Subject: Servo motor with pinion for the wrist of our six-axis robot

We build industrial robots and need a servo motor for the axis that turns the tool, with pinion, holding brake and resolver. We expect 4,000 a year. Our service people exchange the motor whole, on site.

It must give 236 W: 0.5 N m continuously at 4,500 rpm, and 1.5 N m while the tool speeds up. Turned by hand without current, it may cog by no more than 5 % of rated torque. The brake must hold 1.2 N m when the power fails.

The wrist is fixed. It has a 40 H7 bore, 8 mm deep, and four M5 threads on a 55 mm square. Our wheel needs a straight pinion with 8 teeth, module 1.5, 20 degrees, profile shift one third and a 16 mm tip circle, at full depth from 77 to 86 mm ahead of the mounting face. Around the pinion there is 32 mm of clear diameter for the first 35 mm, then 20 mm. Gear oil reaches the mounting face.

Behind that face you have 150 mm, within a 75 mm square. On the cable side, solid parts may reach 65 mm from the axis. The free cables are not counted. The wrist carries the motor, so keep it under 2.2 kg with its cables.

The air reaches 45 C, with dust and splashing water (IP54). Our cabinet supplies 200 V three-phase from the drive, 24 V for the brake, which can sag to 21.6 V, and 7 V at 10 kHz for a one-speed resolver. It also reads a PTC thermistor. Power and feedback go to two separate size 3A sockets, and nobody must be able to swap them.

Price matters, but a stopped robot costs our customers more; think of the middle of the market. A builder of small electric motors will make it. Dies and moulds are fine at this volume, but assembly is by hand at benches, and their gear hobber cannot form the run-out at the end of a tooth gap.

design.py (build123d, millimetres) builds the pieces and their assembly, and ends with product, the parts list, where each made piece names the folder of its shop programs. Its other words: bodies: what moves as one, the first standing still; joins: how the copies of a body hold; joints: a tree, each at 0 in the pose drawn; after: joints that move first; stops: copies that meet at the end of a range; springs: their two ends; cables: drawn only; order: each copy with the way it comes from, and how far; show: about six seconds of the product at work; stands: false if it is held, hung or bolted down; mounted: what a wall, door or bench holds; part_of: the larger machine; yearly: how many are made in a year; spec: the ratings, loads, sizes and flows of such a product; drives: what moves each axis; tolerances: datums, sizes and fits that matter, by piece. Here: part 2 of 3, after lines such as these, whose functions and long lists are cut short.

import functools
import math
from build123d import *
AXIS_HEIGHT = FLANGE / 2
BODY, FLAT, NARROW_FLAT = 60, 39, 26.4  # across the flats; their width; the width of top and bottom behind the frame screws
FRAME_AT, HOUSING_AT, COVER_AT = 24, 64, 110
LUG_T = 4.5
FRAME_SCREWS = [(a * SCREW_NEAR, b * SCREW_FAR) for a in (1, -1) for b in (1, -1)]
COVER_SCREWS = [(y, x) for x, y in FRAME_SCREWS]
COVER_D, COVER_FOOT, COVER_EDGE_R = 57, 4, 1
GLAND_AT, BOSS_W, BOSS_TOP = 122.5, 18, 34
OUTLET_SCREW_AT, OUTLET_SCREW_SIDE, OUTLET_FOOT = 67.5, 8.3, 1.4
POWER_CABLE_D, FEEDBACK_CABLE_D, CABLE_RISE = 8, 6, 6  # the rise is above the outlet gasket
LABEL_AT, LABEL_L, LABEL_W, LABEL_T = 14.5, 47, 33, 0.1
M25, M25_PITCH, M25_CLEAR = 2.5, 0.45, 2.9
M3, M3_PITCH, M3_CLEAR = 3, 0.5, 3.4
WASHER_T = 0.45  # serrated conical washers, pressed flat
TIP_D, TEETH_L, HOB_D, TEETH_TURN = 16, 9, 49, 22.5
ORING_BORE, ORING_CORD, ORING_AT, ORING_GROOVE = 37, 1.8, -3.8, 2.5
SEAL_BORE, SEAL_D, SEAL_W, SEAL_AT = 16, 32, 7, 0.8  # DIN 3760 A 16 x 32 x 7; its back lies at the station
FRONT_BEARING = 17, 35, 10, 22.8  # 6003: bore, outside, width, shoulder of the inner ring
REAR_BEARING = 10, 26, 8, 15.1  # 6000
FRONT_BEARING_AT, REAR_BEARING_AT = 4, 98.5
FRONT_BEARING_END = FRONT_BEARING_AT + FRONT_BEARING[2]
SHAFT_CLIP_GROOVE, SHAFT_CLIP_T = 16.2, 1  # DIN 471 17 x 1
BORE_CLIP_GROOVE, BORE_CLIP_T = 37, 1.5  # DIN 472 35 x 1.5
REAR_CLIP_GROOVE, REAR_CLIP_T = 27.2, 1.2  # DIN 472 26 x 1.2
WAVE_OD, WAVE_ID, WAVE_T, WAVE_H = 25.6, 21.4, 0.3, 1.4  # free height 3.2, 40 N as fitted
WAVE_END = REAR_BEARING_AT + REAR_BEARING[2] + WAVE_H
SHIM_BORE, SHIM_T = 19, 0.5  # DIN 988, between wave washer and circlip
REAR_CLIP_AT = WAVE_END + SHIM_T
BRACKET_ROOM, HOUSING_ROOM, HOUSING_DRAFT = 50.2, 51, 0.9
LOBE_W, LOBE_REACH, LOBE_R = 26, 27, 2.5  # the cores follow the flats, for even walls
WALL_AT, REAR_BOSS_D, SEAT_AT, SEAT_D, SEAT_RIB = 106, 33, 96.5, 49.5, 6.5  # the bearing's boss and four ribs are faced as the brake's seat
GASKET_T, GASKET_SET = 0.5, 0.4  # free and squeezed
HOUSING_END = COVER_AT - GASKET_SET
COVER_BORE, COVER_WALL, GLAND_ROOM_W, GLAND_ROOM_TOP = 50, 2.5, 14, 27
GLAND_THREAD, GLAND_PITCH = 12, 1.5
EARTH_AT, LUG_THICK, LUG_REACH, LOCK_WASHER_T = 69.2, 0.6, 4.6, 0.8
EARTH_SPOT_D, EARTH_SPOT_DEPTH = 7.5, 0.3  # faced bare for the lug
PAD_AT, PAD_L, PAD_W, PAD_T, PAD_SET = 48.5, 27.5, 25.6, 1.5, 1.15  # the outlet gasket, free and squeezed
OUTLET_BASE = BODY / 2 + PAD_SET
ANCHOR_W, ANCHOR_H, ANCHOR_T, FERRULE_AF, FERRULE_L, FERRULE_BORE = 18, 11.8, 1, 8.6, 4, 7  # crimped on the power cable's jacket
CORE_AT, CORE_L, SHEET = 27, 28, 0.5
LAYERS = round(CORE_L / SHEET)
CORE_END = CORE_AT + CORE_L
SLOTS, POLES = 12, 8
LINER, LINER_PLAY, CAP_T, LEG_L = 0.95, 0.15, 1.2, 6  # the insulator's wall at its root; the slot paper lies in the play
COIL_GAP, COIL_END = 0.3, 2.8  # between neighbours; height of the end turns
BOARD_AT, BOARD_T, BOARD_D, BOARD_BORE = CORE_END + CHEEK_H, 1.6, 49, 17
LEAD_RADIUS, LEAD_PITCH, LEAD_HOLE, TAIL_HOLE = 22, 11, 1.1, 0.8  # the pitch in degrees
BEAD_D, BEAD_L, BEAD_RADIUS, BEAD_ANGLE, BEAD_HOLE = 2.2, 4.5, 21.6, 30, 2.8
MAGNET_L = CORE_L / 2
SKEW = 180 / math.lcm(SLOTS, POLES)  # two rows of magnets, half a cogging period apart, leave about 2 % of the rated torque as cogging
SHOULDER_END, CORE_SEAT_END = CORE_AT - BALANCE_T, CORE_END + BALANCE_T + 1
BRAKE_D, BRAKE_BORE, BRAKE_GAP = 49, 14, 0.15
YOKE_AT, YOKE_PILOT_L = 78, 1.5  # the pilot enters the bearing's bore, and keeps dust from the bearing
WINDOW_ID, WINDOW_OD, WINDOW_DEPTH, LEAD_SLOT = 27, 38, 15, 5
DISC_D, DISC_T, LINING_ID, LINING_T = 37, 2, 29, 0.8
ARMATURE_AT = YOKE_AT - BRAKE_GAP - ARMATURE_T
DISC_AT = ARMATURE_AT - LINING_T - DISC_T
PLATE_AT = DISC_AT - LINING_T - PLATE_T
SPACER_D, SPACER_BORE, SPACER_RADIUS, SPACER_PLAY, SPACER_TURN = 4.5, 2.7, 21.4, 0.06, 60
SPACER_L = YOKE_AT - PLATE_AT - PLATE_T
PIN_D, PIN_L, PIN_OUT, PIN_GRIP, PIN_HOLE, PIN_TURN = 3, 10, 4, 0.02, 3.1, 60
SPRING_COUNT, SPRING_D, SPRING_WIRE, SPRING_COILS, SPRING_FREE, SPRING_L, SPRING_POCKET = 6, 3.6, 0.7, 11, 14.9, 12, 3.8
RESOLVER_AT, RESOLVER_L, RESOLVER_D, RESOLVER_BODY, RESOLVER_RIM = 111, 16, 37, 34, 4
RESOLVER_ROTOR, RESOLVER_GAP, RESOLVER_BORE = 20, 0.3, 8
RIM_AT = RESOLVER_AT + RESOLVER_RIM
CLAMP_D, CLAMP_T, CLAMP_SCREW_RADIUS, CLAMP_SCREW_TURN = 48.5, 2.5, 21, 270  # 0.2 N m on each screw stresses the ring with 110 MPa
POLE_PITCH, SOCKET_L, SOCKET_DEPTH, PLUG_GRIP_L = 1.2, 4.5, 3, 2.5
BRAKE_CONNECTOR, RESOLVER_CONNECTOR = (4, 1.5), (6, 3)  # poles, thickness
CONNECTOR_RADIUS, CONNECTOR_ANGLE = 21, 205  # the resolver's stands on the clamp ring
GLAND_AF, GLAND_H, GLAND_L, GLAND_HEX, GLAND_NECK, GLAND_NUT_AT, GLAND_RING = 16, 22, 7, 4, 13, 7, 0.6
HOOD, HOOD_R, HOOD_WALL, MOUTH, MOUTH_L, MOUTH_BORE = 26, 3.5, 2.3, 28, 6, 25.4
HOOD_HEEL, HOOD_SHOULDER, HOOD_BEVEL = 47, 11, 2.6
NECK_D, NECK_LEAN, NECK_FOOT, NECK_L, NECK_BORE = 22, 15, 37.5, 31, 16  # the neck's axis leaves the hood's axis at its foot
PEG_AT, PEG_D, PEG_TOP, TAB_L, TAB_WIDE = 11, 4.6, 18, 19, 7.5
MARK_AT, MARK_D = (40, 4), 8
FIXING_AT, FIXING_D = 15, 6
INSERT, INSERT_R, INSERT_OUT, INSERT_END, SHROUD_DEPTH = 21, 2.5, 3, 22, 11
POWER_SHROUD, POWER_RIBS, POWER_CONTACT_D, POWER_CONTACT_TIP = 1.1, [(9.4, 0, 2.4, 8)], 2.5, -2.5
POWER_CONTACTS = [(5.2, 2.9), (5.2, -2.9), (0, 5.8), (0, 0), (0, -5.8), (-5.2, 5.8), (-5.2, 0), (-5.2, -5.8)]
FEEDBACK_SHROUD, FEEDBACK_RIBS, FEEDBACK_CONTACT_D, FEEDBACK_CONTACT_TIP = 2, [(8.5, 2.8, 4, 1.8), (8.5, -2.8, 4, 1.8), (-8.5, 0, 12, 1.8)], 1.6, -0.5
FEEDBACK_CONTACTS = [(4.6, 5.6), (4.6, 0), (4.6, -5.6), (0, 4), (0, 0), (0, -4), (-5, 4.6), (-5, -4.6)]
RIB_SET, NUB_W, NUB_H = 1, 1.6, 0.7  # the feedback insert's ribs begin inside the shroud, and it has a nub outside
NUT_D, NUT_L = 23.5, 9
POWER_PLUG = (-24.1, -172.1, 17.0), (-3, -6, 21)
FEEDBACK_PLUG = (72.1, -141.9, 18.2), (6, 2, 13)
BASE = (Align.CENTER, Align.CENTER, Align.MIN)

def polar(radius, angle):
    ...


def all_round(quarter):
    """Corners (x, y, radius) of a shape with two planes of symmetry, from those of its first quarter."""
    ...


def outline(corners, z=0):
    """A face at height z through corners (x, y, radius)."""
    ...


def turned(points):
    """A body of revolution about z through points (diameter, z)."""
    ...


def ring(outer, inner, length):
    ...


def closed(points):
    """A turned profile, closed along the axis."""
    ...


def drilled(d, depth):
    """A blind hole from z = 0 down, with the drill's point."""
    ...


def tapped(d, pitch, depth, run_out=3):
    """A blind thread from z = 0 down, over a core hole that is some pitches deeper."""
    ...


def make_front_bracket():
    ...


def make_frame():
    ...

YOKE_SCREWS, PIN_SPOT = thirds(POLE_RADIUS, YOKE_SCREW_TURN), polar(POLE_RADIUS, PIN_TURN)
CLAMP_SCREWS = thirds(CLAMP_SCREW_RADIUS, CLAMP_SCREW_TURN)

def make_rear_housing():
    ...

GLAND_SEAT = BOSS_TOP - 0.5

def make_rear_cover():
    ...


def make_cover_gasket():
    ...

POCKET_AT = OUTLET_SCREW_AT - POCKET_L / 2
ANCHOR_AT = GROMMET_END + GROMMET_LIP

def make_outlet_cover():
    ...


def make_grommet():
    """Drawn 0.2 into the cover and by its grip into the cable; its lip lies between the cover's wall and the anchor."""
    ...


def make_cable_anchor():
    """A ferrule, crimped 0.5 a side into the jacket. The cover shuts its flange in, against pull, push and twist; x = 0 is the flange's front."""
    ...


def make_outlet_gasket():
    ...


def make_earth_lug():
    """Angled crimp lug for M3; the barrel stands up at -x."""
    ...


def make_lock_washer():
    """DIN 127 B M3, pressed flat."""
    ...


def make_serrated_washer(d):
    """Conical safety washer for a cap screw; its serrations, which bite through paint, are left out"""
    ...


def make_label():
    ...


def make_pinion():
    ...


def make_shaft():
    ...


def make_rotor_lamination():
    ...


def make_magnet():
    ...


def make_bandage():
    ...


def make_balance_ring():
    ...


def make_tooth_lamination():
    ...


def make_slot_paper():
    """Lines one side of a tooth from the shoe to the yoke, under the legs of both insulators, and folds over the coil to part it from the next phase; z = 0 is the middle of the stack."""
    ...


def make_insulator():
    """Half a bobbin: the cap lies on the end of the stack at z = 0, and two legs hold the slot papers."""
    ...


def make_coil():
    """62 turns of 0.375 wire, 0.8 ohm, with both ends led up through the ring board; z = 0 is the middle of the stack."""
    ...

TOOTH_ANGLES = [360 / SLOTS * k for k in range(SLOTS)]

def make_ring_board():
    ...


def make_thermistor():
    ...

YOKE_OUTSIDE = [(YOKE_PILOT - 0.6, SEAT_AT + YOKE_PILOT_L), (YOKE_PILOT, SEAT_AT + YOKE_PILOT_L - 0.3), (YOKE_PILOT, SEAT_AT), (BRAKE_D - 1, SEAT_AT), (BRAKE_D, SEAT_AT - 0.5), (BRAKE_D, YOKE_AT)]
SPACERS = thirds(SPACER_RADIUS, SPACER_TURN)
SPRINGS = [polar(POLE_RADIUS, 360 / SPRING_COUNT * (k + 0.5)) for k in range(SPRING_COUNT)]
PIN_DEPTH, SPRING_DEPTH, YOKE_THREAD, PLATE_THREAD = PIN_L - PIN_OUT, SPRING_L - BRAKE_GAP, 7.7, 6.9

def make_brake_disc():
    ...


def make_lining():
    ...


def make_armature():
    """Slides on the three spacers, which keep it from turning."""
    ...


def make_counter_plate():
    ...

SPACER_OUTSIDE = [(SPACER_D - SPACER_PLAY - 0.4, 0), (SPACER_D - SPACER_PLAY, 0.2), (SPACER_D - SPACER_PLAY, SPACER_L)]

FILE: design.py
def make_spacer():
    return turned([*SPACER_OUTSIDE, (SPACER_BORE, SPACER_L), (SPACER_BORE, 0)])


def make_yoke():
    with BuildPart() as yoke:
        add(turned([*YOKE_OUTSIDE, (BRAKE_BORE, YOKE_AT), (BRAKE_BORE, SEAT_AT + YOKE_PILOT_L)]))
        with Locations((0, 0, YOKE_AT)):
            add(ring(WINDOW_OD, WINDOW_ID, WINDOW_DEPTH), mode=Mode.SUBTRACT)
            with Locations(((WINDOW_ID + WINDOW_OD) / 4, 0)):  # the coil's leads leave here
                Box(BRAKE_D / 2, LEAD_SLOT, LEAD_SLOT, align=(Align.MIN, Align.CENTER, Align.MIN), mode=Mode.SUBTRACT)
            with Locations(*SPRINGS):
                Cylinder(SPRING_POCKET / 2, SPRING_DEPTH, align=BASE, mode=Mode.SUBTRACT)
            with Locations(*SPACERS):
                add(tapped(M25, M25_PITCH, PLATE_THREAD), rotation=(180, 0, 0), mode=Mode.SUBTRACT)
        with Locations(*[(x, y, SEAT_AT) for x, y in YOKE_SCREWS]):
            add(tapped(M3, M3_PITCH, YOKE_THREAD), mode=Mode.SUBTRACT)
        with Locations((*PIN_SPOT, SEAT_AT)):
            add(drilled(PIN_D - PIN_GRIP, PIN_DEPTH + 1), mode=Mode.SUBTRACT)
    return yoke.part


BRAKE_COIL_L = WINDOW_DEPTH - 0.4


def make_brake_coil():
    """1,200 turns of 0.212 wire, wound in layers and taped: 60 ohm, 9.6 W at 24 V."""
    return ring(WINDOW_OD - 0.3, WINDOW_ID + 0.3, BRAKE_COIL_L)


def make_brake_spring():
    return ring(SPRING_D, SPRING_D - 2 * SPRING_WIRE, SPRING_L)


def make_guide_pin():
    return turned(closed([(PIN_D - 0.6, 0), (PIN_D, 0.3), (PIN_D, PIN_L - 0.3), (PIN_D - 0.6, PIN_L)]))


# ---- Resolver
def make_resolver_stator():
    bore = RESOLVER_ROTOR + 2 * RESOLVER_GAP
    with BuildPart() as stator:
        add(turned([(bore, 0), (RESOLVER_D - 0.6, 0), (RESOLVER_D, 0.3), (RESOLVER_D, RESOLVER_RIM), (RESOLVER_BODY, RESOLVER_RIM), (RESOLVER_BODY, RESOLVER_L), (RESOLVER_BODY - 2, RESOLVER_L), (RESOLVER_BODY - 2, RESOLVER_L - 1), (bore, RESOLVER_L - 1)]))
    return stator.part


def make_resolver_rotor():
    waist = RESOLVER_ROTOR - 3
    return turned([(RESOLVER_BORE, 0), (RESOLVER_ROTOR, 0), (RESOLVER_ROTOR, 6), (waist, 6), (waist, 9), (RESOLVER_ROTOR, 9), (RESOLVER_ROTOR, RESOLVER_L - 2), (12, RESOLVER_L - 2), (12, RESOLVER_L), (RESOLVER_BORE, RESOLVER_L)])


CLAMP_BORE = RESOLVER_BODY + 0.4


def make_clamp_ring():
    with BuildPart() as clamp:
        with BuildSketch():
            Circle(CLAMP_D / 2)
            Circle(CLAMP_BORE / 2, mode=Mode.SUBTRACT)
            with Locations(*CLAMP_SCREWS):
                Circle(M25_CLEAR / 2, mode=Mode.SUBTRACT)
        extrude(amount=CLAMP_T)
    return clamp.part


# ---- Standard parts
def make_inner_ring(bore, outside, width, shoulder):
    return turned([(bore, 0.3), (bore + 0.6, 0), (shoulder, 0), (shoulder, width), (bore + 0.6, width), (bore, width - 0.3)])


def make_outer_ring(bore, outside, width, shoulder):
    """With its balls and shields."""
    inside, lip = shoulder + 0.1, outside - (shoulder - bore)
    return turned([(inside, 0.3), (lip, 0.3), (lip, 0), (outside - 0.6, 0), (outside, 0.3), (outside, width - 0.3), (outside - 0.6, width), (lip, width), (lip, width - 0.3), (inside, width - 0.3)])


def make_cap_screw(d, length):
    """ISO 4762."""
    head, key = {M25: (4.5, 2), M3: (5.5, 2.5)}[d]
    with BuildPart() as screw:
        add(turned(closed([(0.76 * d, -length), (d, 0.12 * d - length), (d, 0), (head, 0), (head, 0.9 * d), (head - 0.16 * d, d)])))
        with BuildSketch(Plane.XY.offset(d)):
            RegularPolygon(key / 2, 6, major_radius=False)
        extrude(amount=-0.55 * d, mode=Mode.SUBTRACT)
    return screw.part


def make_shim():
    return ring(REAR_BEARING[1], SHIM_BORE, SHIM_T)


def connector_width(poles):
    return poles * POLE_PITCH + 1.4


def connector_tongue(poles, thickness):
    """One corner is cut off, as its key."""
    half, high = connector_width(poles) / 2 - 0.4, 0.3 * thickness
    with BuildPart(mode=Mode.PRIVATE) as tongue:
        with BuildSketch(Plane.YZ):
            Polygon((-half, -high), (half, -high), (half, 0), (half - high, high), (-half, high))
        extrude(amount=-SOCKET_DEPTH)
    return tongue.part


def make_lead_socket(poles, thickness):
    """Its mouth lies at x = 0 and faces +x; the poles lie along y."""
    with BuildPart() as socket:
        Box(SOCKET_L, connector_width(poles), thickness, align=(Align.MAX, Align.CENTER, Align.CENTER))
        add(connector_tongue(poles, thickness), mode=Mode.SUBTRACT)
    return socket.part


def make_lead_plug(poles, thickness):
    with BuildPart() as plug:
        Box(PLUG_GRIP_L, connector_width(poles), thickness, align=(Align.MIN, Align.CENTER, Align.CENTER))
        add(connector_tongue(poles, thickness))
    return plug.part


def make_o_ring():
    with BuildPart() as o_ring:
        Torus((ORING_BORE + ORING_CORD) / 2, ORING_CORD / 2)
    return o_ring.part


def make_shaft_seal():
    """Its back lies on z = 0; the open side with the garter spring faces the gear oil at +z. Drawn as fitted, without its oversize"""
    r, h, w = SEAL_BORE / 2, (SEAL_D - SEAL_BORE) / 2, SEAL_W
    case = [(0.93, 0), (1, 0.1), (1, 0.9), (0.93, 1), (0.76, 1), (0.72, 0.95), (0.72, 0.28)]
    lip = [(0.3, 0.28), (0.25, 0.42), (0.3, 0.56), (0.3, 0.76), (0.36, 0.8), (0.36, 0.88), (0.3, 0.95), (0.23, 0.95), (0, 0.72), (0.205, 0.28), (0.22, 0)]
    with BuildPart() as seal:
        with BuildSketch(Plane.XZ):
            Polygon(*[(r + a * h, b * w) for a, b in case], *[(r + a * w, b * w) for a, b in lip])
            with Locations((r + 0.34 * w, 0.66 * w)):
                Circle(0.07 * w)
        revolve(axis=Axis.Z)
    return seal.part


def make_wave_washer():
    wave, turns = (WAVE_H - WAVE_T) / 2, [math.radians(10 * k) for k in range(36)]
    rims = [Edge.make_spline([(d / 2 * math.cos(a), d / 2 * math.sin(a), wave + wave * math.cos(3 * a)) for a in turns], periodic=True) for d in (WAVE_ID, WAVE_OD)]
    with BuildPart() as washer:
        extrude(Face.make_surface_from_curves(*rims), amount=WAVE_T, dir=(0, 0, 1))
    return washer.part


def make_shaft_circlip():
    inner, back, lug, lug_w, gap, hole = SHAFT_CLIP_GROOVE / 2, 2.3, 3.8, 3.4, 3.3, 1.7
    across = (gap + lug_w) / 2
    with BuildPart() as clip:
        with BuildSketch():
            with Locations((0, 0.2 * back)):
                Circle(inner + 0.8 * back)
            with Locations((-across, -0.6 * inner), (across, -0.6 * inner)):
                Rectangle(lug_w, inner + lug, align=(Align.CENTER, Align.MAX))
            Circle(inner + lug, mode=Mode.INTERSECT)
            Circle(inner, mode=Mode.SUBTRACT)
            Rectangle(gap, inner + 2 * lug, align=(Align.CENTER, Align.MAX), mode=Mode.SUBTRACT)
            with Locations(*[(side * across, -math.sqrt((inner + lug - hole) ** 2 - across**2)) for side in (1, -1)]):
                Circle(hole / 2, mode=Mode.SUBTRACT)
        extrude(amount=SHAFT_CLIP_T)
    return clip.part


def make_bore_circlip(groove, thickness, back, lug, gap, hole):
    outer = groove / 2
    reach = outer - lug + hole
    turn = math.degrees(math.asin((gap / 2 + hole) / reach))
    with BuildPart() as clip:
        with BuildSketch():
            Circle(outer + back)
            with Locations((0, -0.2 * back)):
                Circle(outer - 0.8 * back, mode=Mode.SUBTRACT)
            with Locations(Rotation(0, 0, turn)), Locations((-gap / 4, -outer)):
                Rectangle(2 * hole + gap / 2, 2 * lug)
            mirror(about=Plane.YZ)
            Circle(outer, mode=Mode.INTERSECT)
            Rectangle(gap, 2 * outer, align=(Align.CENTER, Align.MAX), mode=Mode.SUBTRACT)
            with Locations(*[polar(reach, side * turn - 90) for side in (1, -1)]):
                Circle(hole / 2, mode=Mode.SUBTRACT)
        extrude(amount=thickness)
    return clip.part


def hexagon(z, height, turn=0):
    with BuildPart(mode=Mode.PRIVATE) as nut:
        add(turned(closed([(GLAND_AF * 1.16, z), (GLAND_AF * 1.16, z + height - 0.6), (GLAND_AF, z + height)])))
        with BuildSketch(Plane.XY.offset(z)):
            RegularPolygon(GLAND_AF / 2, 6, major_radius=False, rotation=turn)
        extrude(amount=height, mode=Mode.INTERSECT)
    return nut.part


GLAND_SEAL_D, GLAND_NECK_TOP = 9.6, 14


def make_gland_body():
    with BuildPart() as body:
        add(hexagon(GLAND_RING, GLAND_HEX - GLAND_RING))
        add(turned(closed([(GLAND_THREAD - 1.4, GLAND_RING - GLAND_L), (GLAND_THREAD, GLAND_RING - GLAND_L + 0.7), (GLAND_THREAD, 1), (GLAND_NECK, 1), (GLAND_NECK, GLAND_NECK_TOP)])))
        add(turned(closed([(7.8, -GLAND_L), (7.8, GLAND_HEX), (GLAND_SEAL_D, GLAND_HEX), (GLAND_SEAL_D, GLAND_NECK_TOP)])), mode=Mode.SUBTRACT)
    return body.part


def make_gland_seal():
    return turned([(FEEDBACK_CABLE_D, GLAND_HEX), (GLAND_SEAL_D, GLAND_HEX), (GLAND_SEAL_D, GLAND_H - 4), (8.4, GLAND_H - 1.5), (8.4, GLAND_H - 0.3), (FEEDBACK_CABLE_D, GLAND_H - 0.3)])


def make_gland_ring():
    return ring(GLAND_AF, GLAND_THREAD, GLAND_RING)


def make_gland_nut():
    with BuildPart() as nut:
        with Locations((0, 0, GLAND_NUT_AT)):
            Cylinder(GLAND_AF / 2 - 0.1, GLAND_H - GLAND_NUT_AT, align=BASE)
        fillet(nut.edges().sort_by(Axis.Z)[-1], 2.6)
        add(hexagon(GLAND_NUT_AT + 2.5, 4, 35))
        add(turned(closed([(GLAND_NECK, GLAND_NUT_AT), (GLAND_NECK, GLAND_NECK_TOP), (GLAND_SEAL_D, GLAND_H - 4), (8.4, GLAND_H - 1.5), (8.4, GLAND_H)])), mode=Mode.SUBTRACT)
    return nut.part


# ---- Plugs
NECK = Plane((NECK_FOOT, 0, 0), x_dir=(0, 0, -1), z_dir=(*polar(1, 90 - NECK_LEAN), 0))


def make_hood():
    half, shoulder = HOOD / 2, NECK.offset(HOOD_SHOULDER)
    back = shoulder.to_local_coords(Vector(HOOD_HEEL, -half)).Y  # the back lies parallel to the neck
    crest = shoulder.from_local_coords((0, back))
    throat = crest.X - (half - crest.Y) / math.tan(math.radians(NECK_LEAN))
    with BuildPart() as hood:
        with BuildSketch():
            Polygon((0, -half), (HOOD_HEEL, -half), (crest.X, crest.Y), (throat, half), (0, half))
        extrude(amount=half, both=True)
        chamfer(hood.edges().filter_by(lambda edge: edge.center().X > 1 and abs(shoulder.to_local_coords(edge.center()).Z) > 0.1), HOOD_BEVEL)
        front = NECK_D / 2
        root = shoulder * outline([(-half, back, 1.8 * HOOD_BEVEL), (half, back, 1.8 * HOOD_BEVEL), (half, front, front), (-half, front, front)])
        top = NECK * outline(all_round([(front, front, front - 0.5)]), NECK_L - 5)
        loft([root, top], ruled=True)  # the shoulder blends the box into the round neck
        extrude(root, 6, dir=-NECK.z_dir)
        with Locations(NECK.offset(NECK_L - 5)):
            Cylinder(NECK_D / 2 + 0.3, 5, align=BASE)
            with PolarLocations(NECK_D / 2, 8):
                Box(1.8, 1.6, 4.5, align=BASE)
        with BuildSketch(Plane.YZ):
            RectangleRounded(MOUTH, MOUTH, HOOD_R)
        extrude(amount=MOUTH_L)
        with BuildSketch():  # pads of the locking pegs
            with Locations(((TAB_L + 1) / 2, 0)):
                SlotOverall(TAB_L - 1, TAB_WIDE)
        extrude(amount=MOUTH / 2, both=True)
        with Locations((PEG_AT, 0)):
            Cylinder(PEG_D / 2, 2 * PEG_TOP)
        fillet(hood.edges().filter_by(lambda edge: abs(edge.center().Z) > PEG_TOP - 0.01), 1.4)
        with Locations(*[(*MARK_AT, side * half) for side in (1, -1)]):
            Cylinder(MARK_D / 2, 0.8, mode=Mode.SUBTRACT)
        with BuildSketch(Plane.YZ):
            RectangleRounded(MOUTH_BORE, MOUTH_BORE, HOOD_R - 1.2)
        extrude(amount=MOUTH_L - 1, mode=Mode.SUBTRACT)
        with BuildSketch(Plane.YZ):
            RectangleRounded(HOOD - 2 * HOOD_WALL, HOOD - 2 * HOOD_WALL, INSERT_R)
        extrude(amount=HOOD_HEEL - 2 * HOOD_WALL, mode=Mode.SUBTRACT)
        with Locations(NECK):
            Cylinder(NECK_BORE / 2, NECK_L, align=BASE, mode=Mode.SUBTRACT)
        with Locations(FIXING):
            add(turned(closed([(M3, -3), (M3, -1.2), (FIXING_D + 0.4, -1.2), (FIXING_D + 0.4, 1)])), mode=Mode.SUBTRACT)
    return hood.part


FIXING = Location((FIXING_AT, -HOOD / 2, 0), (90, 0, 0))
FIXING_L = 5


def make_fixing_screw():
    with BuildPart() as screw:
        add(turned(closed([(M3, -FIXING_L), (M3, -1.2), (FIXING_D, -1.2), (FIXING_D, -0.1), (FIXING_D - 1, 0.3)])))
        Box(FIXING_D - 1, 0.8, 1.6, mode=Mode.SUBTRACT)
    return screw.part


def make_plug_gasket():
    with BuildPart() as gasket:
        with BuildSketch(Plane.YZ.offset(1)):
            RectangleRounded(MOUTH_BORE, MOUTH_BORE, HOOD_R - 1.2)
            RectangleRounded(INSERT - 0.6, INSERT - 0.6, INSERT_R - 0.3, mode=Mode.SUBTRACT)  # stretched over the insert; the mating housing squeezes it
        extrude(amount=MOUTH_L - 2)
    return gasket.part


def insert_body(shroud, ribs, rib_set, contacts, contact_d):
    inside = INSERT - 2 * shroud
    with BuildPart(mode=Mode.PRIVATE) as insert:
        with BuildSketch(Plane.YZ.offset(-INSERT_OUT)):
            RectangleRounded(INSERT, INSERT, INSERT_R)
        extrude(amount=INSERT_OUT + INSERT_END)
        chamfer(insert.faces().sort_by(Axis.X)[0].edges(), 0.3)
        with BuildSketch(Plane.YZ.offset(-INSERT_OUT)):
            RectangleRounded(inside, inside, INSERT_R - 1)
        extrude(amount=SHROUD_DEPTH, mode=Mode.SUBTRACT)
        with BuildSketch(Plane.YZ.offset(rib_set - INSERT_OUT)):  # coding ribs
            for y, z, height, width in ribs:
                with Locations((y, z)):
                    RectangleRounded(height, width, 0.6)
            Rectangle(inside + 1, inside + 1, mode=Mode.INTERSECT)
        extrude(amount=SHROUD_DEPTH)
        with BuildSketch(Plane.YZ):
            with Locations(*contacts):
                Circle(contact_d / 2)
        extrude(amount=INSERT_END, mode=Mode.SUBTRACT)
        with Locations(FIXING):
            Cylinder(M3 / 2, 2 * FIXING_L + 0.6, mode=Mode.SUBTRACT)
    return insert.part


def make_insert():
    return insert_body(POWER_SHROUD, POWER_RIBS, 0, POWER_CONTACTS, POWER_CONTACT_D)


def make_feedback_insert():
    with BuildPart() as insert:
        add(insert_body(FEEDBACK_SHROUD, FEEDBACK_RIBS, RIB_SET, FEEDBACK_CONTACTS, FEEDBACK_CONTACT_D))
        with Locations((RIB_SET - INSERT_OUT, -INSERT / 2, 0)):
            Box(INSERT_OUT - RIB_SET, 2 * NUB_H, NUB_W, align=(Align.MIN, Align.CENTER, Align.CENTER))
    return insert.part


def make_contact(d, tip):
    with BuildPart() as contact:
        Cylinder(d / 2, INSERT_END - tip, align=BASE)
        fillet(contact.edges().sort_by(Axis.Z)[0], 0.4 * d)
    return contact.part


def make_pressure_screw():
    """Screws into the hood's neck and squeezes the seal on the cable; z = 0 is the neck's end."""
    with BuildPart() as screw:
        Cylinder(NUT_D / 2 - 0.7, NUT_L, align=BASE)
        fillet(screw.edges().sort_by(Axis.Z)[-1], 2.8)
        Cylinder(NUT_D / 2, 2, align=BASE)
        with BuildSketch(Plane.XY.offset(2)):
            with PolarLocations(NUT_D / 2 - 1.4, 6):
                RectangleRounded(3.4, 3.6, 0.6)
        extrude(amount=3.8)
        Cylinder(NECK_BORE / 2, 6, align=(Align.CENTER, Align.CENTER, Align.MAX))
        Cylinder(POWER_CABLE_D / 2 + 1.2, 3 * NUT_L, mode=Mode.SUBTRACT)
    return screw.part


def make_cable_seal(cable):
    return turned([(cable, -10), (NECK_BORE, -10), (NECK_BORE, -6), (POWER_CABLE_D + 2.4, -6), (POWER_CABLE_D + 2.4, NUT_L - 1), (cable, NUT_L - 1)])


# ---- Places
MOTOR = Location(Plane((0, 0, AXIS_HEIGHT), x_dir=(0, 1, 0), z_dir=(1, 0, 0)))
OUTLET = Location((0, 0, AXIS_HEIGHT + OUTLET_BASE))
EARTH = Location((EARTH_AT, 0, AXIS_HEIGHT + BODY / 2 - EARTH_SPOT_DEPTH))
GLAND = Location((GLAND_AT, 0, AXIS_HEIGHT + GLAND_SEAT))
PLUGS = [Location(mouth) * Rotation(0, 0, yaw) * Rotation(0, pitch, 0) * Rotation(roll, 0, 0) for mouth, (yaw, pitch, roll) in (POWER_PLUG, FEEDBACK_PLUG)]
NUTS = [plug * Location(NECK.offset(NECK_L)) for plug in PLUGS]
FLIP = Rotation(180, 0, 0)


def at(station, turn=0, spot=(0, 0)):
    return MOTOR * Location((*spot, station), (0, 0, turn))


def in_motor(x, y, z):
    return list(at(z, spot=(x, y)).position)


def way(place, direction):
    return list((place * Location(direction)).position - place.position)


# The brake's connector lies across the top of the ferrule; the resolver's stands on edge beside the resolver
BRAKE_COUPLING = OUTLET * Location((ANCHOR_AT + ANCHOR_T + 0.1 + connector_width(BRAKE_CONNECTOR[0]) / 2, (SOCKET_L - PLUG_GRIP_L) / 2, CABLE_RISE + (FERRULE_AF + BRAKE_CONNECTOR[1]) / 2), (0, 0, 90))
RESOLVER_COUPLING = at(RIM_AT + CLAMP_T + connector_width(RESOLVER_CONNECTOR[0]) / 2, CONNECTOR_ANGLE) * Location(Plane((CONNECTOR_RADIUS, 0, 0), x_dir=(0, 1, 0), z_dir=(1, 0, 0)))
OUTLET_HEADS = [OUTLET * Location((OUTLET_SCREW_AT, side * OUTLET_SCREW_SIDE, OUTLET_FOOT)) for side in (1, -1)]
COVER_HEADS = [at(COVER_AT + COVER_FOOT, spot=spot) for spot in COVER_SCREWS]
CLAMP_HEADS = [at(RIM_AT + CLAMP_T, spot=spot) for spot in CLAMP_SCREWS]
FRAME_HEADS = [at(HOUSING_AT + LUG_T, spot=spot) for spot in FRAME_SCREWS]
ON_WASHER = Location((0, 0, WASHER_T))
ROTOR_LAYERS = [at(CORE_AT + SHEET * layer, TEETH_TURN) if layer < LAYERS / 2 else at(CORE_AT + SHEET * (layer + 1), TEETH_TURN) * FLIP for layer in range(LAYERS)]

if __name__ == "__main__":
    tooth_lamination, rotor_lamination, insulator, coil, magnet = make_tooth_lamination(), make_rotor_lamination(), make_insulator(), make_coil(), make_magnet()
    frame_screw, cover_screw, outlet_screw, clamp_screw, yoke_screw, plate_screw = (make_cap_screw(d, length) for d, length in ((M3, 50), (M25, 10), (M25, 6), (M25, 8), (M3, 20), (M25, 16)))
    balance_ring, slot_paper, cover_washer, frame_washer = make_balance_ring(), make_slot_paper(), make_serrated_washer(M25), make_serrated_washer(M3)
    spring, spacer, lining, hood = make_brake_spring(), make_spacer(), make_lining(), make_hood()
    power_contact, feedback_contact = make_contact(POWER_CONTACT_D, POWER_CONTACT_TIP), make_contact(FEEDBACK_CONTACT_D, FEEDBACK_CONTACT_TIP)
    plug_gasket, fixing_screw, pressure_screw = make_plug_gasket(), make_fixing_screw(), make_pressure_screw()
    assembly = Compound(children=[
        MOTOR * make_front_bracket(),  # Front bracket-1
        MOTOR * make_frame(),  # Frame-1
        MOTOR * make_rear_housing(),  # Rear housing-1
        MOTOR * make_rear_cover(),  # Rear cover-1
        at(COVER_AT - (GASKET_T + GASKET_SET) / 2) * make_cover_gasket(),  # Cover gasket-1
        OUTLET * make_outlet_cover(),  # Outlet cover-1
        OUTLET * make_grommet(),  # Grommet-1
        OUTLET * Location((ANCHOR_AT, 0, 0)) * make_cable_anchor(),  # Cable anchor-1
        BRAKE_COUPLING * make_lead_socket(*BRAKE_CONNECTOR),  # Brake socket-1
        BRAKE_COUPLING * make_lead_plug(*BRAKE_CONNECTOR),  # Brake plug-1
        OUTLET * Location((0, 0, -(PAD_T + PAD_SET) / 2)) * make_outlet_gasket(),  # Outlet gasket-1
        Location((LABEL_AT + LABEL_L / 2, -BODY / 2, AXIS_HEIGHT), (90, 0, 0)) * make_label(),  # Nameplate-1
        at(ORING_AT) * make_o_ring(),  # O-ring-1

        at(SEAL_AT) * FLIP * make_shaft_seal(),  # Shaft seal-1
        *[head * ON_WASHER * frame_screw for head in FRAME_HEADS],  # Frame screw
        *[head * frame_washer for head in FRAME_HEADS],  # Frame washer
        *[head * ON_WASHER * cover_screw for head in COVER_HEADS],  # Cover screw
        *[head * ON_WASHER * outlet_screw for head in OUTLET_HEADS],  # Outlet screw
        *[head * cover_washer for head in COVER_HEADS + OUTLET_HEADS],  # Cover washer
        EARTH * make_earth_lug(),  # Earth lug-1
        EARTH * Location((0, 0, LUG_THICK)) * make_lock_washer(),  # Lock washer-1
        EARTH * Location((0, 0, LUG_THICK + LOCK_WASHER_T)) * make_cap_screw(M3, 6),  # Earth screw-1
        at(0, TEETH_TURN) * make_pinion(),  # Pinion-1
        at(0, TEETH_TURN) * make_shaft(),  # Shaft-1
        *[layer * rotor_lamination for layer in ROTOR_LAYERS],  # Rotor lamination
        *[at(CORE_AT + MAGNET_L * row, TEETH_TURN + SKEW * (0.5 - row) + 360 / POLES * (k + 0.5)) * magnet for row in (0, 1) for k in range(POLES)],  # Magnet
        *[at(station) * balance_ring for station in (SHOULDER_END, CORE_END)],  # Balance ring
        at(CORE_AT) * make_bandage(),  # Bandage-1
        at(FRONT_BEARING_AT) * make_inner_ring(*FRONT_BEARING),  # Front bearing inner ring-1
        at(FRONT_BEARING_AT) * make_outer_ring(*FRONT_BEARING),  # Front bearing outer ring-1
        at(FRONT_BEARING_AT - SHAFT_CLIP_T) * make_shaft_circlip(),  # Shaft circlip-1
        at(FRONT_BEARING_END) * make_bore_circlip(BORE_CLIP_GROOVE, BORE_CLIP_T, 3.4, 5.4, 6.8, 2.5),  # Bore circlip-1
        at(REAR_BEARING_AT) * make_inner_ring(*REAR_BEARING),  # Rear bearing inner ring-1
        at(REAR_BEARING_AT) * make_outer_ring(*REAR_BEARING),  # Rear bearing outer ring-1
        at(WAVE_END - WAVE_H) * make_wave_washer(),  # Wave washer-1
        at(WAVE_END) * make_shim(),  # Shim-1
        at(REAR_CLIP_AT) * make_bore_circlip(REAR_CLIP_GROOVE, REAR_CLIP_T, 2.8, 4.7, 5.3, 2),  # Rear circlip-1
        *[at(CORE_AT + SHEET * layer, angle) * tooth_lamination for angle in TOOTH_ANGLES for layer in range(LAYERS)],  # Tooth lamination
        *[place * insulator for angle in TOOTH_ANGLES for place in (at(CORE_AT, angle) * FLIP, at(CORE_END, angle))],  # Insulator
        *[at(CORE_AT + CORE_L / 2, angle) * Rotation(turn, 0, 0) * slot_paper for angle in TOOTH_ANGLES for turn in (0, 180)],  # Slot paper
        *[at(CORE_AT + CORE_L / 2, angle) * coil for angle in TOOTH_ANGLES],  # Coil
        at(BOARD_AT) * make_ring_board(),  # Ring board-1
        at(CORE_END + CAP_T + COIL_END, spot=polar(BEAD_RADIUS, BEAD_ANGLE)) * make_thermistor(),  # Thermistor-1
        at(PLATE_AT) * make_counter_plate(),  # Counter plate-1
        at(DISC_AT, TEETH_TURN) * make_brake_disc(),  # Brake disc-1
        *[at(station) * lining for station in (DISC_AT - LINING_T, DISC_AT + DISC_T)],  # Brake lining
        at(ARMATURE_AT) * make_armature(),  # Brake armature-1
        MOTOR * make_yoke(),  # Brake yoke-1
        at(YOKE_AT + WINDOW_DEPTH - BRAKE_COIL_L) * make_brake_coil(),  # Brake coil-1
        *[at(YOKE_AT - BRAKE_GAP, spot=spot) * spring for spot in SPRINGS],  # Brake spring
        *[at(YOKE_AT - SPACER_L, spot=spot) * spacer for spot in SPACERS],  # Brake spacer
        *[at(PLATE_AT, spot=spot) * FLIP * plate_screw for spot in SPACERS],  # Plate screw
        at(SEAT_AT - PIN_DEPTH, spot=PIN_SPOT) * make_guide_pin(),  # Guide pin-1
        *[at(HOUSING_END, spot=spot) * yoke_screw for spot in YOKE_SCREWS],  # Yoke screw
        at(RESOLVER_AT) * make_resolver_rotor(),  # Resolver rotor-1
        at(RESOLVER_AT) * make_resolver_stator(),  # Resolver stator-1
        at(RIM_AT) * make_clamp_ring(),  # Clamp ring-1
        *[head * ON_WASHER * clamp_screw for head in CLAMP_HEADS],  # Clamp screw
        *[head * cover_washer for head in CLAMP_HEADS],  # Clamp washer
        RESOLVER_COUPLING * make_lead_socket(*RESOLVER_CONNECTOR),  # Resolver socket-1
        RESOLVER_COUPLING * make_lead_plug(*RESOLVER_CONNECTOR),  # Resolver plug-1
        GLAND * Rotation(0, 0, 15) * make_gland_body(),  # Gland body-1
        GLAND * make_gland_ring(),  # Gland ring-1
        GLAND * make_gland_seal(),  # Gland seal-1
        GLAND * make_gland_nut(),  # Gland nut-1
        *[plug * hood for plug in PLUGS],  # Plug hood
        PLUGS[0] * make_insert(),  # Plug insert-1
        PLUGS[1] * make_feedback_insert(),  # Feedback insert-1
        *[plug * plug_gasket for plug in PLUGS],  # Plug gasket
        *[PLUGS[0] * Location((POWER_CONTACT_TIP, *spot), (0, 90, 0)) * power_contact for spot in POWER_CONTACTS],  # Plug contact
        *[PLUGS[1] * Location((FEEDBACK_CONTACT_TIP, *spot), (0, 90, 0)) * feedback_contact for spot in FEEDBACK_CONTACTS],  # Feedback contact
        *[plug * FIXING * fixing_screw for plug in PLUGS],  # Plug fixing screw
        *[nut * pressure_screw for nut in NUTS],  # Plug pressure screw
        NUTS[0] * make_cable_seal(POWER_CABLE_D),  # Power cable seal-1
        NUTS[1] * make_cable_seal(FEEDBACK_CABLE_D),  # Feedback cable seal-1
    ])


def copies(name, count, first=1):
    return [f"{name}-{k}" for k in range(first, first + count)]


def made(folder, material, finish, **more):
    return {"folder": folder, "material": material, "finish": finish, **more}


def bought(name, material, finish, grams, **more):
    return {"bought": name, "material": material, "finish": finish, "grams": grams, **more}


def thread(d, pitch, start, end, male=False):
    return {"male": male, "d": d, "pitch": pitch, "from": list(start), "to": list(end)}


PAINT, CAST, MAGNETIC = "#dfe2da paint", "aluminium A380", "electrical steel M400-50A"
PLUG_NAME = "industrial plug size 3A, angled hood with gasket and cable seal"
POWER_INSERT_NAME = "male crimp insert size 3A, 7 + PE, contacts 2.5 mm, 400 V 16 A"
FEEDBACK_INSERT_NAME = "male crimp insert size 3A, 8 poles, contacts 1.6 mm, 50 V 10 A"
BRAKE_CONNECTOR_NAME, RESOLVER_CONNECTOR_NAME = (f"keyed wire-to-wire crimp connector, {poles} poles, pitch 1.2 mm, 50 V 2 A" for poles, _ in (BRAKE_CONNECTOR, RESOLVER_CONNECTOR))
WASHER_NAME = "serrated conical safety washer M2.5, 2.7 x 4.8 x 0.45, captive on its screw"
INSERT_THREAD = thread(M3, M3_PITCH, (FIXING_AT, -INSERT / 2, 0), (FIXING_AT, FIXING_L + 0.3 - HOOD / 2, 0))
GLAND_NAME = "dome nut cable gland M12 x 1.5 for a tapped wall, cable 4 to 7 mm, polyamide, IP68"
RESOLVER_NAME = "frameless resolver size 15, one speed, 7 V 10 kHz, ratio 0.5"

PIECES = {
    "Front bracket": made("front_bracket", CAST, PAINT),
    "Frame": made("frame", "aluminium 6063-T6", PAINT),
    "Rear housing": made("rear_housing", CAST, PAINT),
    "Rear cover": made("rear_cover", CAST, PAINT, threads=[thread(GLAND_THREAD, GLAND_PITCH, (0, GLAND_SEAT, GLAND_AT), (0, GLAND_ROOM_TOP, GLAND_AT))]),
    "Outlet cover": made("outlet_cover", CAST, PAINT),
    "Cover gasket": made("cover_gasket", "rubber NBR", "light grey rubber"),
    "Outlet gasket": made("outlet_gasket", "rubber NBR", "#dfe2da rubber"),
    "Grommet": made("grommet", "rubber NBR", "black rubber"),
    "Pinion": made("pinion", "case-hardening steel 16MnCr5", "bright steel"),
    "Shaft": made("shaft", "steel C45", "bright steel"),
    "Rotor lamination": made("rotor_lamination", MAGNETIC, "grey steel"),
    "Balance ring": made("balance_ring", "brass C360", "brass"),
    "Tooth lamination": made("tooth_lamination", MAGNETIC, "grey steel"),
    "Insulator": made("insulator", "PPS-GF40", "#e8e0c8 plastic"),
    "Ring board": made("ring_board", "FR4", "green"),
    "Brake disc": made("brake_disc", "mild steel S235", "zinc steel"),
    "Counter plate": made("counter_plate", "mild steel S235", "zinc steel"),
    "Brake spacer": made("brake_spacer", "stainless steel 303", "stainless steel"),
    "Brake armature": made("brake_armature", "mild steel S235", "zinc steel"),
    "Brake yoke": made("brake_yoke", "mild steel S235", "zinc steel"),
    "Brake spring": made("brake_spring", "spring steel", "spring steel"),
    "Clamp ring": made("clamp_ring", "galvanised steel DX51D", "zinc steel"),
    "Coil": bought("enamelled copper wire 0.375 mm, grade 2, class F, 5.2 m", "copper", "copper", 5.3),
    "Brake coil": bought("enamelled copper wire 0.212 mm, grade 1, self-bonding, class F, 123 m, wound for 24 V 9.6 W", "copper", "copper", 41),
    "Magnet": bought("arc magnet NdFeB N42SH, 26.6 x 2.5 x 14, 39 degrees, nickel plated", "neodymium", "nickel", 2.2),
    "Bandage": bought("glass fibre banding tape with epoxy resin, 0.2 mm", "glass fibre", "#3a3a30 plastic", 1),
    "Slot paper": bought("aramid slot insulation paper 0.13 mm, class H, 34 x 22, creased", "aramid paper", "#e6dcb4 plastic", 0.08, flexible=True),
    "Thermistor": bought("PTC motor thermistor DIN 44081, 150 C, bead 2.2 mm", "ceramic", "blue plastic", 0.05),
    "Brake lining": bought("friction ring 37 x 29 x 0.8, resin bonded, asbestos free, friction 0.3 to 0.4", "friction material", "#5a4632 plastic", 0.65),
    "Resolver stator": bought(RESOLVER_NAME, "steel", "grey steel", 45),
    "Resolver rotor": bought(RESOLVER_NAME, "steel", "grey steel", 20),
    # Both bearings are ordered as 2Z/C3: the k5 journals and the warm rotor would use up a normal clearance
    "Front bearing inner ring": {"bought": "BEARING 6003"},
    "Front bearing outer ring": {"bought": "BEARING 6003"},
    "Rear bearing inner ring": {"bought": "BEARING 6000"},
    "Rear bearing outer ring": {"bought": "BEARING 6000"},
    "Shaft seal": bought("rotary shaft seal 16 x 32 x 7, type A, FKM", "rubber FKM", "black rubber", 9),
    "O-ring": {"bought": "ORING 37x1.8", "finish": "black rubber"},
    "Wave washer": bought("wave spring washer for bearing 6000, 25.6 x 21.4 x 0.3, 40 N", "spring steel", "bright steel", 0.365, flexible=True),
    "Shaft circlip": bought("shaft circlip DIN 471 17 x 1, groove 16.2 x 1.1", "spring steel", "blackened spring steel", 0.833),
    "Bore circlip": bought("bore circlip DIN 472 35 x 1.5, groove 37 x 1.6", "spring steel", "blackened spring steel", 3.282),
    "Rear circlip": bought("bore circlip DIN 472 26 x 1.2, groove 27.2 x 1.3", "spring steel", "blackened spring steel", 1.593),
    "Shim": bought("shim ring 19 x 26 x 0.5, steel, DIN 988", "steel", "bright steel", 0.97),
    "Guide pin": {"bought": "ISO2338 3x10"},
    "Plate screw": {"bought": "ISO4762 M2.5x16"},
    "Frame screw": {"bought": "ISO4762 M3x50", "finish": PAINT},
    "Cover screw": {"bought": "ISO4762 M2.5x10", "finish": PAINT},
    "Outlet screw": {"bought": "ISO4762 M2.5x6", "finish": PAINT},
    "Clamp screw": {"bought": "ISO4762 M2.5x8"},
    "Yoke screw": {"bought": "ISO4762 M3x20"},
    "Earth screw": {"bought": "ISO4762 M3x6"},
    "Lock washer": bought("spring lock washer M3, DIN 127 B, 3.1 x 6.2 x 0.8", "spring steel", "zinc steel", 0.13),
    "Frame washer": bought("serrated conical safety washer M3, 3.2 x 5.5 x 0.45, captive on its screw", "spring steel", PAINT, 0.055),
    "Cover washer": bought(WASHER_NAME, "spring steel", PAINT, 0.045),
    "Clamp washer": bought(WASHER_NAME, "spring steel", "zinc steel", 0.045),
    "Cable anchor": bought("strain relief crimp ferrule with flange 18 x 11.8, for cable 8 mm, tinned brass, pull 150 N", "brass", "tin", 2.1),
    "Brake socket": bought(BRAKE_CONNECTOR_NAME, "PBT", "white plastic", 0.06),
    "Brake plug": bought(BRAKE_CONNECTOR_NAME, "PBT", "white plastic", 0.06),
    "Resolver socket": bought(RESOLVER_CONNECTOR_NAME, "PBT", "white plastic", 0.15),
    "Resolver plug": bought(RESOLVER_CONNECTOR_NAME, "PBT", "white plastic", 0.15),
    "Earth lug": bought("angled crimp ring terminal M3, 0.5 to 1 mm2, tinned", "copper", "tin", 0.2),
    "Nameplate": bought("self-adhesive polyester nameplate 47 x 33", "PET", "#d3dbe2 plastic", 0.2, flexible=True),
    "Gland body": bought(GLAND_NAME, "PA6", PAINT, 2, threads=[thread(GLAND_THREAD, GLAND_PITCH, (0, 0, GLAND_RING), (0, 0, GLAND_RING - GLAND_L), True), thread(GLAND_NECK, GLAND_PITCH, (0, 0, GLAND_HEX), (0, 0, GLAND_NECK_TOP), True)]),
    "Gland ring": bought(GLAND_NAME, "rubber", "black rubber", 0.1),
    "Gland seal": bought(GLAND_NAME, "rubber", "black rubber", 0.6),
    "Gland nut": bought(GLAND_NAME, "PA6", PAINT, 1.3, threads=[thread(GLAND_NECK, GLAND_PITCH, (0, 0, GLAND_NUT_AT), (0, 0, GLAND_NECK_TOP))]),
    "Plug hood": bought(PLUG_NAME, "PC", "#dcdeda plastic", 17),
    "Plug insert": bought(POWER_INSERT_NAME, "PC", "#c4c08c plastic", 8, threads=[INSERT_THREAD]),
    "Feedback insert": bought(FEEDBACK_INSERT_NAME, "PC", "#c4c08c plastic", 8, threads=[INSERT_THREAD]),
    "Plug gasket": bought(PLUG_NAME, "rubber NBR", "black rubber", 0.6),
    "Plug contact": bought(POWER_INSERT_NAME, "brass", "silver", 1),
    "Feedback contact": bought(FEEDBACK_INSERT_NAME, "brass", "silver", 0.4),
    "Plug fixing screw": bought("slotted sealing screw M3 for inserts of size 3A", "steel", "#c4c8c2 paint", 0.5, threads=[thread(M3, M3_PITCH, (0, 0, -1.2), (0, 0, -FIXING_L), True)]),
    "Plug pressure screw": bought(PLUG_NAME, "PC", "#dcdeda plastic", 4),
    "Power cable seal": bought(PLUG_NAME, "rubber NBR", "black rubber", 1.2),
    "Feedback cable seal": bought(PLUG_NAME, "rubber NBR", "black rubber", 1.6),
}

ROTOR_SHEETS = copies("Rotor lamination", LAYERS)
STACKS = [copies("Tooth lamination", LAYERS, 1 + k * LAYERS) for k in range(SLOTS)]
MAGNET_ROWS = [copies("Magnet", POLES, 1 + row * POLES) for row in (0, 1)]
MAGNETS, COILS, BRAKE_SPRINGS = copies("Magnet", 2 * POLES), copies("Coil", SLOTS), copies("Brake spring", SPRING_COUNT)
BALANCE_RINGS, LININGS = copies("Balance ring", 2), copies("Brake lining", 2)
PAPERS = [copies("Slot paper", 2, 1 + 2 * k) for k in range(SLOTS)]
INSULATORS = [copies("Insulator", 2, 1 + 2 * k) for k in range(SLOTS)]
FORE, AFT, UP = [-1, 0, 0], [1, 0, 0], [0, 0, 1]
TURNING = ["Shaft-1", "Pinion-1", *ROTOR_SHEETS, *MAGNETS, *BALANCE_RINGS, "Bandage-1", "Front bearing inner ring-1", "Shaft circlip-1", "Rear bearing inner ring-1", "Resolver rotor-1"]

# Screws without a washer are set with thread locker. Each end of the frame is sealed by a narrow bead round its bore; the corners stay dry and bare
JOINS = [
    *[[a, b, "glue"] for stack in (*STACKS, ROTOR_SHEETS) for a, b in zip(stack, stack[1:])],  # bonding varnish
    *[[stack[0], "Frame-1", "glue"] for stack in STACKS],
    *[[half, end, "glue"] for stack, halves in zip(STACKS, INSULATORS) for half, end in zip(halves, (stack[0], stack[-1]))],  # impregnating resin, which binds every lamination and fills the slots
    *[[paper, winding, "glue"] for winding, papers in zip(COILS, PAPERS) for paper in papers],
    *[[winding, half, "glue"] for winding, halves in zip(COILS, INSULATORS) for half in halves],
    *[[winding, "Ring board-1", "solder"] for winding in COILS],
    *[["Ring board-1", rear, "glue"] for _, rear in INSULATORS],  # it lies on both cheeks of every tooth
    ["Thermistor-1", COILS[TOOTH_ANGLES.index(BEAD_ANGLE)], "glue"],
    [ROTOR_SHEETS[0], "Shaft-1", "glue"],  # every lamination is bonded on the shaft, and its tab carries the torque
    *[[end, "Shaft-1", "glue"] for end in BALANCE_RINGS],
    *[[pole, end, "glue"] for row, end in zip(MAGNET_ROWS, BALANCE_RINGS) for pole in row],
    *[["Bandage-1", pole, "glue"] for pole in MAGNETS],
    ["Pinion-1", "Shaft-1", "press"],
    ["Front bearing inner ring-1", "Shaft-1", "press"],
    ["Rear bearing inner ring-1", "Shaft-1", "press"],
    ["Resolver rotor-1", "Shaft-1", "glue"],
    ["Shaft circlip-1", "Shaft-1", "snap"],
    ["Bore circlip-1", "Front bracket-1", "snap"],
    ["Rear circlip-1", "Rear housing-1", "snap"],
    ["Shaft seal-1", "Front bracket-1", "press"],
    *[[face, "Brake disc-1", "glue"] for face in LININGS],  # both are then ground parallel, to 0.01 over the disc
    ["Brake coil-1", "Brake yoke-1", "glue"],  # potted
    ["Guide pin-1", "Brake yoke-1", "press"],
    ["Brake socket-1", "Cable anchor-1", "glue"],  # a dab of silicone keeps each connector from rattling
    ["Resolver socket-1", "Clamp ring-1", "glue"],
    ["Nameplate-1", "Frame-1", "glue"],
]


def put(names, side=None, travel=20, **more):
    return {"put": names if isinstance(names, list) else [names], **({"from": side, "travel": travel} if side else {}), **more}


def tooth_steps(k):
    front, rear = INSULATORS[k]
    steps = [put(STACKS[k][0]), *[put(sheet, AFT, 3) for sheet in STACKS[k][1:]], put(PAPERS[k], AFT, 35), put(front, FORE), put(rear, AFT), put(COILS[k], in_place="wound")]
    return [{"group": f"tooth {k + 1}", "steps": steps}, put(f"@tooth {k + 1}", AFT, 45)]


def plug_steps(k, seal, insert, contact):
    """Each plug is built up on its cable from crimped contacts"""
    hood, screw = [f"Plug {part}-{k + 1}" for part in ("hood", "gasket", "pressure screw")], f"Plug fixing screw-{k + 1}"
    steps = [put([*hood, seal]), put([insert, *copies(contact, len(POWER_CONTACTS))], way(PLUGS[k], FORE), 26), put(screw, way(PLUGS[k], (0, -1, 0)), 8)]
    return [{"group": f"plug {k + 1}", "steps": steps}, put(f"@plug {k + 1}", UP, 30)]


# The rotor is the base of the work, so that no press force passes through a bearing: it stands on the shaft's rear end until the pinion is on, then on the pinion's collar.
ORDER = [
    {"group": "rotor", "steps": [
        put("Shaft-1"),
        *[put(part, AFT, 105) for part in (BALANCE_RINGS[0], *ROTOR_SHEETS[:LAYERS // 2])],
        put(MAGNET_ROWS[0], AFT, 20),
        *[put(part, AFT, 90) for part in ROTOR_SHEETS[LAYERS // 2:]],
        put(MAGNET_ROWS[1], AFT, 20),
        put(BALANCE_RINGS[1], AFT, 76),
        put("Bandage-1", in_place="wound"),
    ]},
    put("@rotor"),
    {"group": "front end", "steps": [
        put("Front bracket-1"),
        put(["Front bearing inner ring-1", "Front bearing outer ring-1"], AFT, 25),
        put("Bore circlip-1", AFT, 15),
    ]},
    put("@front end", FORE, 55),  # pressed by the bearing's inner ring, with a sleeve through the seal's seat
    put("Shaft circlip-1", FORE, 30),
    put("Shaft seal-1", FORE, 28),
    put("Pinion-1", FORE, 18),  # the collar alone is warmed to 250 C by induction; one stroke of a second, 8 kN at most, sends it home against the shaft's bare rear end
    {"group": "stator", "steps": [
        put("Frame-1"),
        {"group": "core", "steps": [*[step for k in range(SLOTS) for step in tooth_steps(k)], put("Ring board-1", AFT, 8), put("Thermistor-1", AFT, 8)]},
        put("@core", AFT, 48),
    ]},
    put("@stator", AFT, 112),  # the phase cores are soldered while the frame's rear end is open; the outlet's gasket, grommet, anchor, lug and socket hang on the cable
    {"group": "rear end", "steps": [
        put("Rear housing-1"),
        {"group": "brake", "steps": [
            put("Brake yoke-1"),
            put("Guide pin-1", AFT, 10),
            put("Brake coil-1", FORE, 16),
            put(BRAKE_SPRINGS, FORE, 15),
            put("Brake armature-1", FORE, 8),
            put(copies("Brake spacer", 3), FORE, 10),
            {"group": "disc", "steps": [put("Brake disc-1"), put(LININGS[0], FORE, 5), put(LININGS[1], AFT, 5)]},
            put("@disc", FORE, 8),  # centred on a square mandrel until the springs grip it
            put("Counter plate-1", FORE, 8),
            put(copies("Plate screw", 3), FORE, 18),
        ]},
        put("@brake", FORE, 42),  # its leads are laid in the side lobe and bonded along the wall to the notch
        put(copies("Yoke screw", 3), AFT, 26),
    ]},
    put("@rear end", AFT, 70),  # the pinion is turned until the square enters the disc
    put(copies("Frame washer", 4), AFT, 48),
    put(copies("Frame screw", 4), AFT, 55),
    put(["Rear bearing inner ring-1", "Rear bearing outer ring-1"], AFT, 32),  # pressed by its inner ring; the pinion's collar bears on a ring anvil, with the teeth free in its bore
    put("Wave washer-1", AFT, 25),
    put("Shim-1", AFT, 25),
    put("Rear circlip-1", AFT, 25),
    put(["Resolver rotor-1", "Resolver stator-1"], AFT, 20),
    put("Clamp ring-1", AFT, 16),
    put(copies("Clamp washer", 3), AFT, 15),
    put(copies("Clamp screw", 3), AFT, 15),
    put("Cover gasket-1", AFT, 22),
    put(["Resolver socket-1", "Resolver plug-1"], AFT, 14),  # plugged with the cover held 40 off, on the feedback cable's service loop
    {"group": "cover", "steps": [put("Rear cover-1"), put(["Gland body-1", "Gland ring-1", "Gland seal-1", "Gland nut-1"], UP, 10)]},
    put("@cover", AFT, 22),
    put(copies("Cover washer", 4), AFT, 22),
    put(copies("Cover screw", 4), AFT, 22),
    put("Outlet gasket-1", UP, 6),
    put("Earth lug-1", UP, 6),
    put("Lock washer-1", UP, 6),
    put("Earth screw-1", UP, 10),
    put("Grommet-1", UP, 6),
    put("Cable anchor-1", UP, 14),
    put(["Brake socket-1", "Brake plug-1"], UP, 6),
    put("Outlet cover-1", UP, 16),
    put(copies("Cover washer", 2, 5), UP, 16),
    put(copies("Outlet screw", 2), UP, 22),
    *plug_steps(0, "Power cable seal-1", "Plug insert-1", "Plug contact"),
    *plug_steps(1, "Feedback cable seal-1", "Feedback insert-1", "Feedback contact"),
    put("O-ring-1", FORE, 85),
    put("Nameplate-1", [0, -1, 0], 6),
]


def cable(d, finish, *stops):
    return {"d": d, "finish": finish, "through": [["frame", *stop] for stop in stops]}


def point(place, *local):
    return list((place * Location(local)).position)


# Electrics. The robot's cabinet holds the drive, the stop circuit and the turn counter; the cables end at the two plugs.
#   Phases U, V, W: from the axis drive, 200 V, 1.6 A rated and 5 A peak; power plug 1 to 3, cores of 0.5 mm2, soldered to the ring board; four coils in series each, in star.
#   Earth: power plug PE, by the longest core, to the lug on the spot face of the rear housing. The frame screws clamp frame and bracket to that housing on bare, turned faces;
#     the screws of both covers go in dry, and their serrated washers bite through the paint.
#   Brake: 24 V DC, 0.4 A from the brake output, which a stop cuts; power plug 6 and 7, by the connector under the outlet cover, to the brake coil.
#   Thermistor: the drive's PTC input; power plug 4 and 5, by the same connector.
#   Resolver: 7 V at 10 kHz from the measuring board; feedback plug, three pairs for excitation, sine and cosine, by the connector under the rear cover.
#   Fuses and overload trip are the drive's. The pairs' shields and the sleeve of their service loop are left out
CABLE_Z = AXIS_HEIGHT + OUTLET_BASE + CABLE_RISE
JACKET_END, PLUG_JACKET = ANCHOR_AT + FERRULE_L + 0.2, -12
CORE_D, LEAD_D = 1.4, 0.9
DOWN, BOARD_BACK = [0, 0, -1], BOARD_AT + BOARD_T
POWER_RUN = [(35, -1.5, 71.5), (23, -7, 72), (13.5, -21, 72), (12.5, -37.5, 70), (23, -66, 65), (32, -93, 56), (31.5, -113, 47.5)]
FEEDBACK_RUN = [(125.5, -2, 96), (131, -8, 99.5), (142, -23, 94.5), (147, -33, 85), (148, -44, 69.5), (146, -54.5, 54.5), (140.5, -64.5, 42.5), (131.5, -76.5, 32.5), (120.5, -89.5, 27.5)]
PHASE_COLOURS, BRAKE_COLOURS, PTC_COLOURS, EARTH_COLOUR = ["red", "white", "black"], ["yellow", "yellow"], ["blue", "blue"], "green"
RESOLVER_COLOURS = ["white", "orange", "red", "black", "yellow", "blue"]


def from_jacket(y, rise):
    return [JACKET_END, y, CABLE_Z + rise], AFT


def into_plug(k):
    inward = way(NUTS[k], (0, 0, -1))
    return (point(NUTS[k], 0, 0, NUT_L), inward), (point(NUTS[k], 0, 0, PLUG_JACKET), inward)


def plug_core(k, d, colour, spot):
    start = point(NUTS[k], -0.35 * spot[1], 0.35 * spot[0], PLUG_JACKET), way(NUTS[k], (0, 0, -1))
    return cable(d, colour + " plastic", start, (point(PLUGS[k], INSERT_END, *spot), way(PLUGS[k], (-1, 0, 0))))


def terminal(coupling, poles, k, plug):
    """Where lead k leaves the plug or the socket of a connector, and the way that it points."""
    return point(coupling, PLUG_GRIP_L if plug else -SOCKET_L, POLE_PITCH * (k - (poles - 1) / 2), 0), way(coupling, AFT if plug else FORE)


def entering(spot, direction):
    return spot, [-part for part in direction]


def round_motor(radius, angle, station, turn):
    """A point of a lead that runs round the motor's axis, toward rising angles if turn is 1."""
    return in_motor(*polar(radius, angle), station), way(MOTOR, (*polar(turn, angle + 90), 0))


def phase_core(colour, angle, lane, rise):
    x, y = polar(LEAD_RADIUS, angle)
    behind = BOARD_BACK + CORE_D / 2
    return cable(CORE_D, colour + " plastic", from_jacket(0.6 * lane, rise), (in_motor(lane, BODY / 2 + 1.5, behind + 0.2), DOWN), (in_motor(x, y, behind), [0, 0.1 * (x - lane), -1]))


def earth_core():
    barrel = point(EARTH, -LUG_REACH, 0, 2.6), DOWN
    return cable(CORE_D, EARTH_COLOUR + " plastic", from_jacket(0, 2), ([EARTH_AT - 4.7, 0, CABLE_Z + 4.2], AFT), ([EARTH_AT - 2.7, 0, CABLE_Z + 2], DOWN), barrel, (point(EARTH, -LUG_REACH, 0, LUG_THICK), DOWN))


def signal_core(k, colour):
    """From the jacket round the near side of the cover's room, into the brake's socket."""
    end = entering(*terminal(BRAKE_COUPLING, BRAKE_CONNECTOR[0], k, False))
    return cable(LEAD_D, colour + " plastic", from_jacket(-1.2 - k % 2, 1.1 - k // 2), ([JACKET_END + 2.2 - 0.4 * k, -4.8, CABLE_Z + 0.6 - 0.6 * k], [0, -1, 0]), ([end[0][0] + 0.45 * k, -6.8 - 0.2 * k, CABLE_Z + 2.6], UP), end)


def through_window(k):
    """From the brake's plug round the side of the cover's room, and down through the window beside the earth lug."""
    start = terminal(BRAKE_COUPLING, BRAKE_CONNECTOR[0], k, True)
    lane, station = 3 - k // 2, HOUSING_AT + 1.2 - k % 2
    return (start, ([start[0][0] + 0.6 * k, 6.6 + 0.3 * k, CABLE_Z + 2.2], DOWN), ([POCKET_AT - 2.6, 3.4, CABLE_Z + 0.6 - k], [1, -1, -0.3]),
            (in_motor(lane, BODY / 2 + 0.5, station), DOWN), (in_motor(lane, HOUSING_ROOM / 2, station), DOWN))


def brake_lead(k, colour):
    side, lane = 2 * k - 1, LOBE_REACH - 1.3
    return cable(LEAD_D, colour + " plastic", *through_window(k), *[round_motor(BRAKE_D / 2 - 1 + side / 2, angle, HOUSING_AT + 0.6, -1) for angle in (68, 45, 22)],
                 (in_motor(lane, 0.8 * side, PLATE_AT), AFT), (in_motor(lane, 0.8 * side, YOKE_AT - 0.5), AFT), (in_motor(WINDOW_OD / 2 - 0.2, 0.8 * side, YOKE_AT + LEAD_SLOT / 2), [0, -1, 0]))


def thermistor_lead(k, colour):
    radius = BEAD_RADIUS + k - 2.5
    return cable(LEAD_D, colour + " plastic", *through_window(k), round_motor(radius - 1, 62, HOUSING_AT + 0.8, -1), round_motor(radius, BEAD_ANGLE + 10, HOUSING_AT + 2.4, -1),
                 (in_motor(*polar(radius, BEAD_ANGLE), CORE_END + CAP_T + COIL_END + BEAD_L), FORE))


def service_loop(k, colour):
    """From the gland two thirds of the way round the resolver, into its plug."""
    lane = 0.95 * (k - 2.5)
    loop = [round_motor(CONNECTOR_RADIUS, angle, GLAND_AT + 1.2 + lane, -1) for angle in range(70, -91, -40)]
    return cable(LEAD_D, colour + " plastic", (point(GLAND, lane, 0, -GLAND_L), DOWN), *loop, entering(*terminal(RESOLVER_COUPLING, RESOLVER_CONNECTOR[0], k, True)))


def resolver_lead(k, colour):
    station = GLAND_AT - 1.4 + 0.95 * k
    return cable(LEAD_D, colour + " plastic", terminal(RESOLVER_COUPLING, RESOLVER_CONNECTOR[0], k, False), round_motor(CONNECTOR_RADIUS + 1, 160, station, -1),
                 (in_motor(*polar(RESOLVER_BODY / 2 - 0.1, 135), station), way(MOTOR, (*polar(-1, 135), 0))))
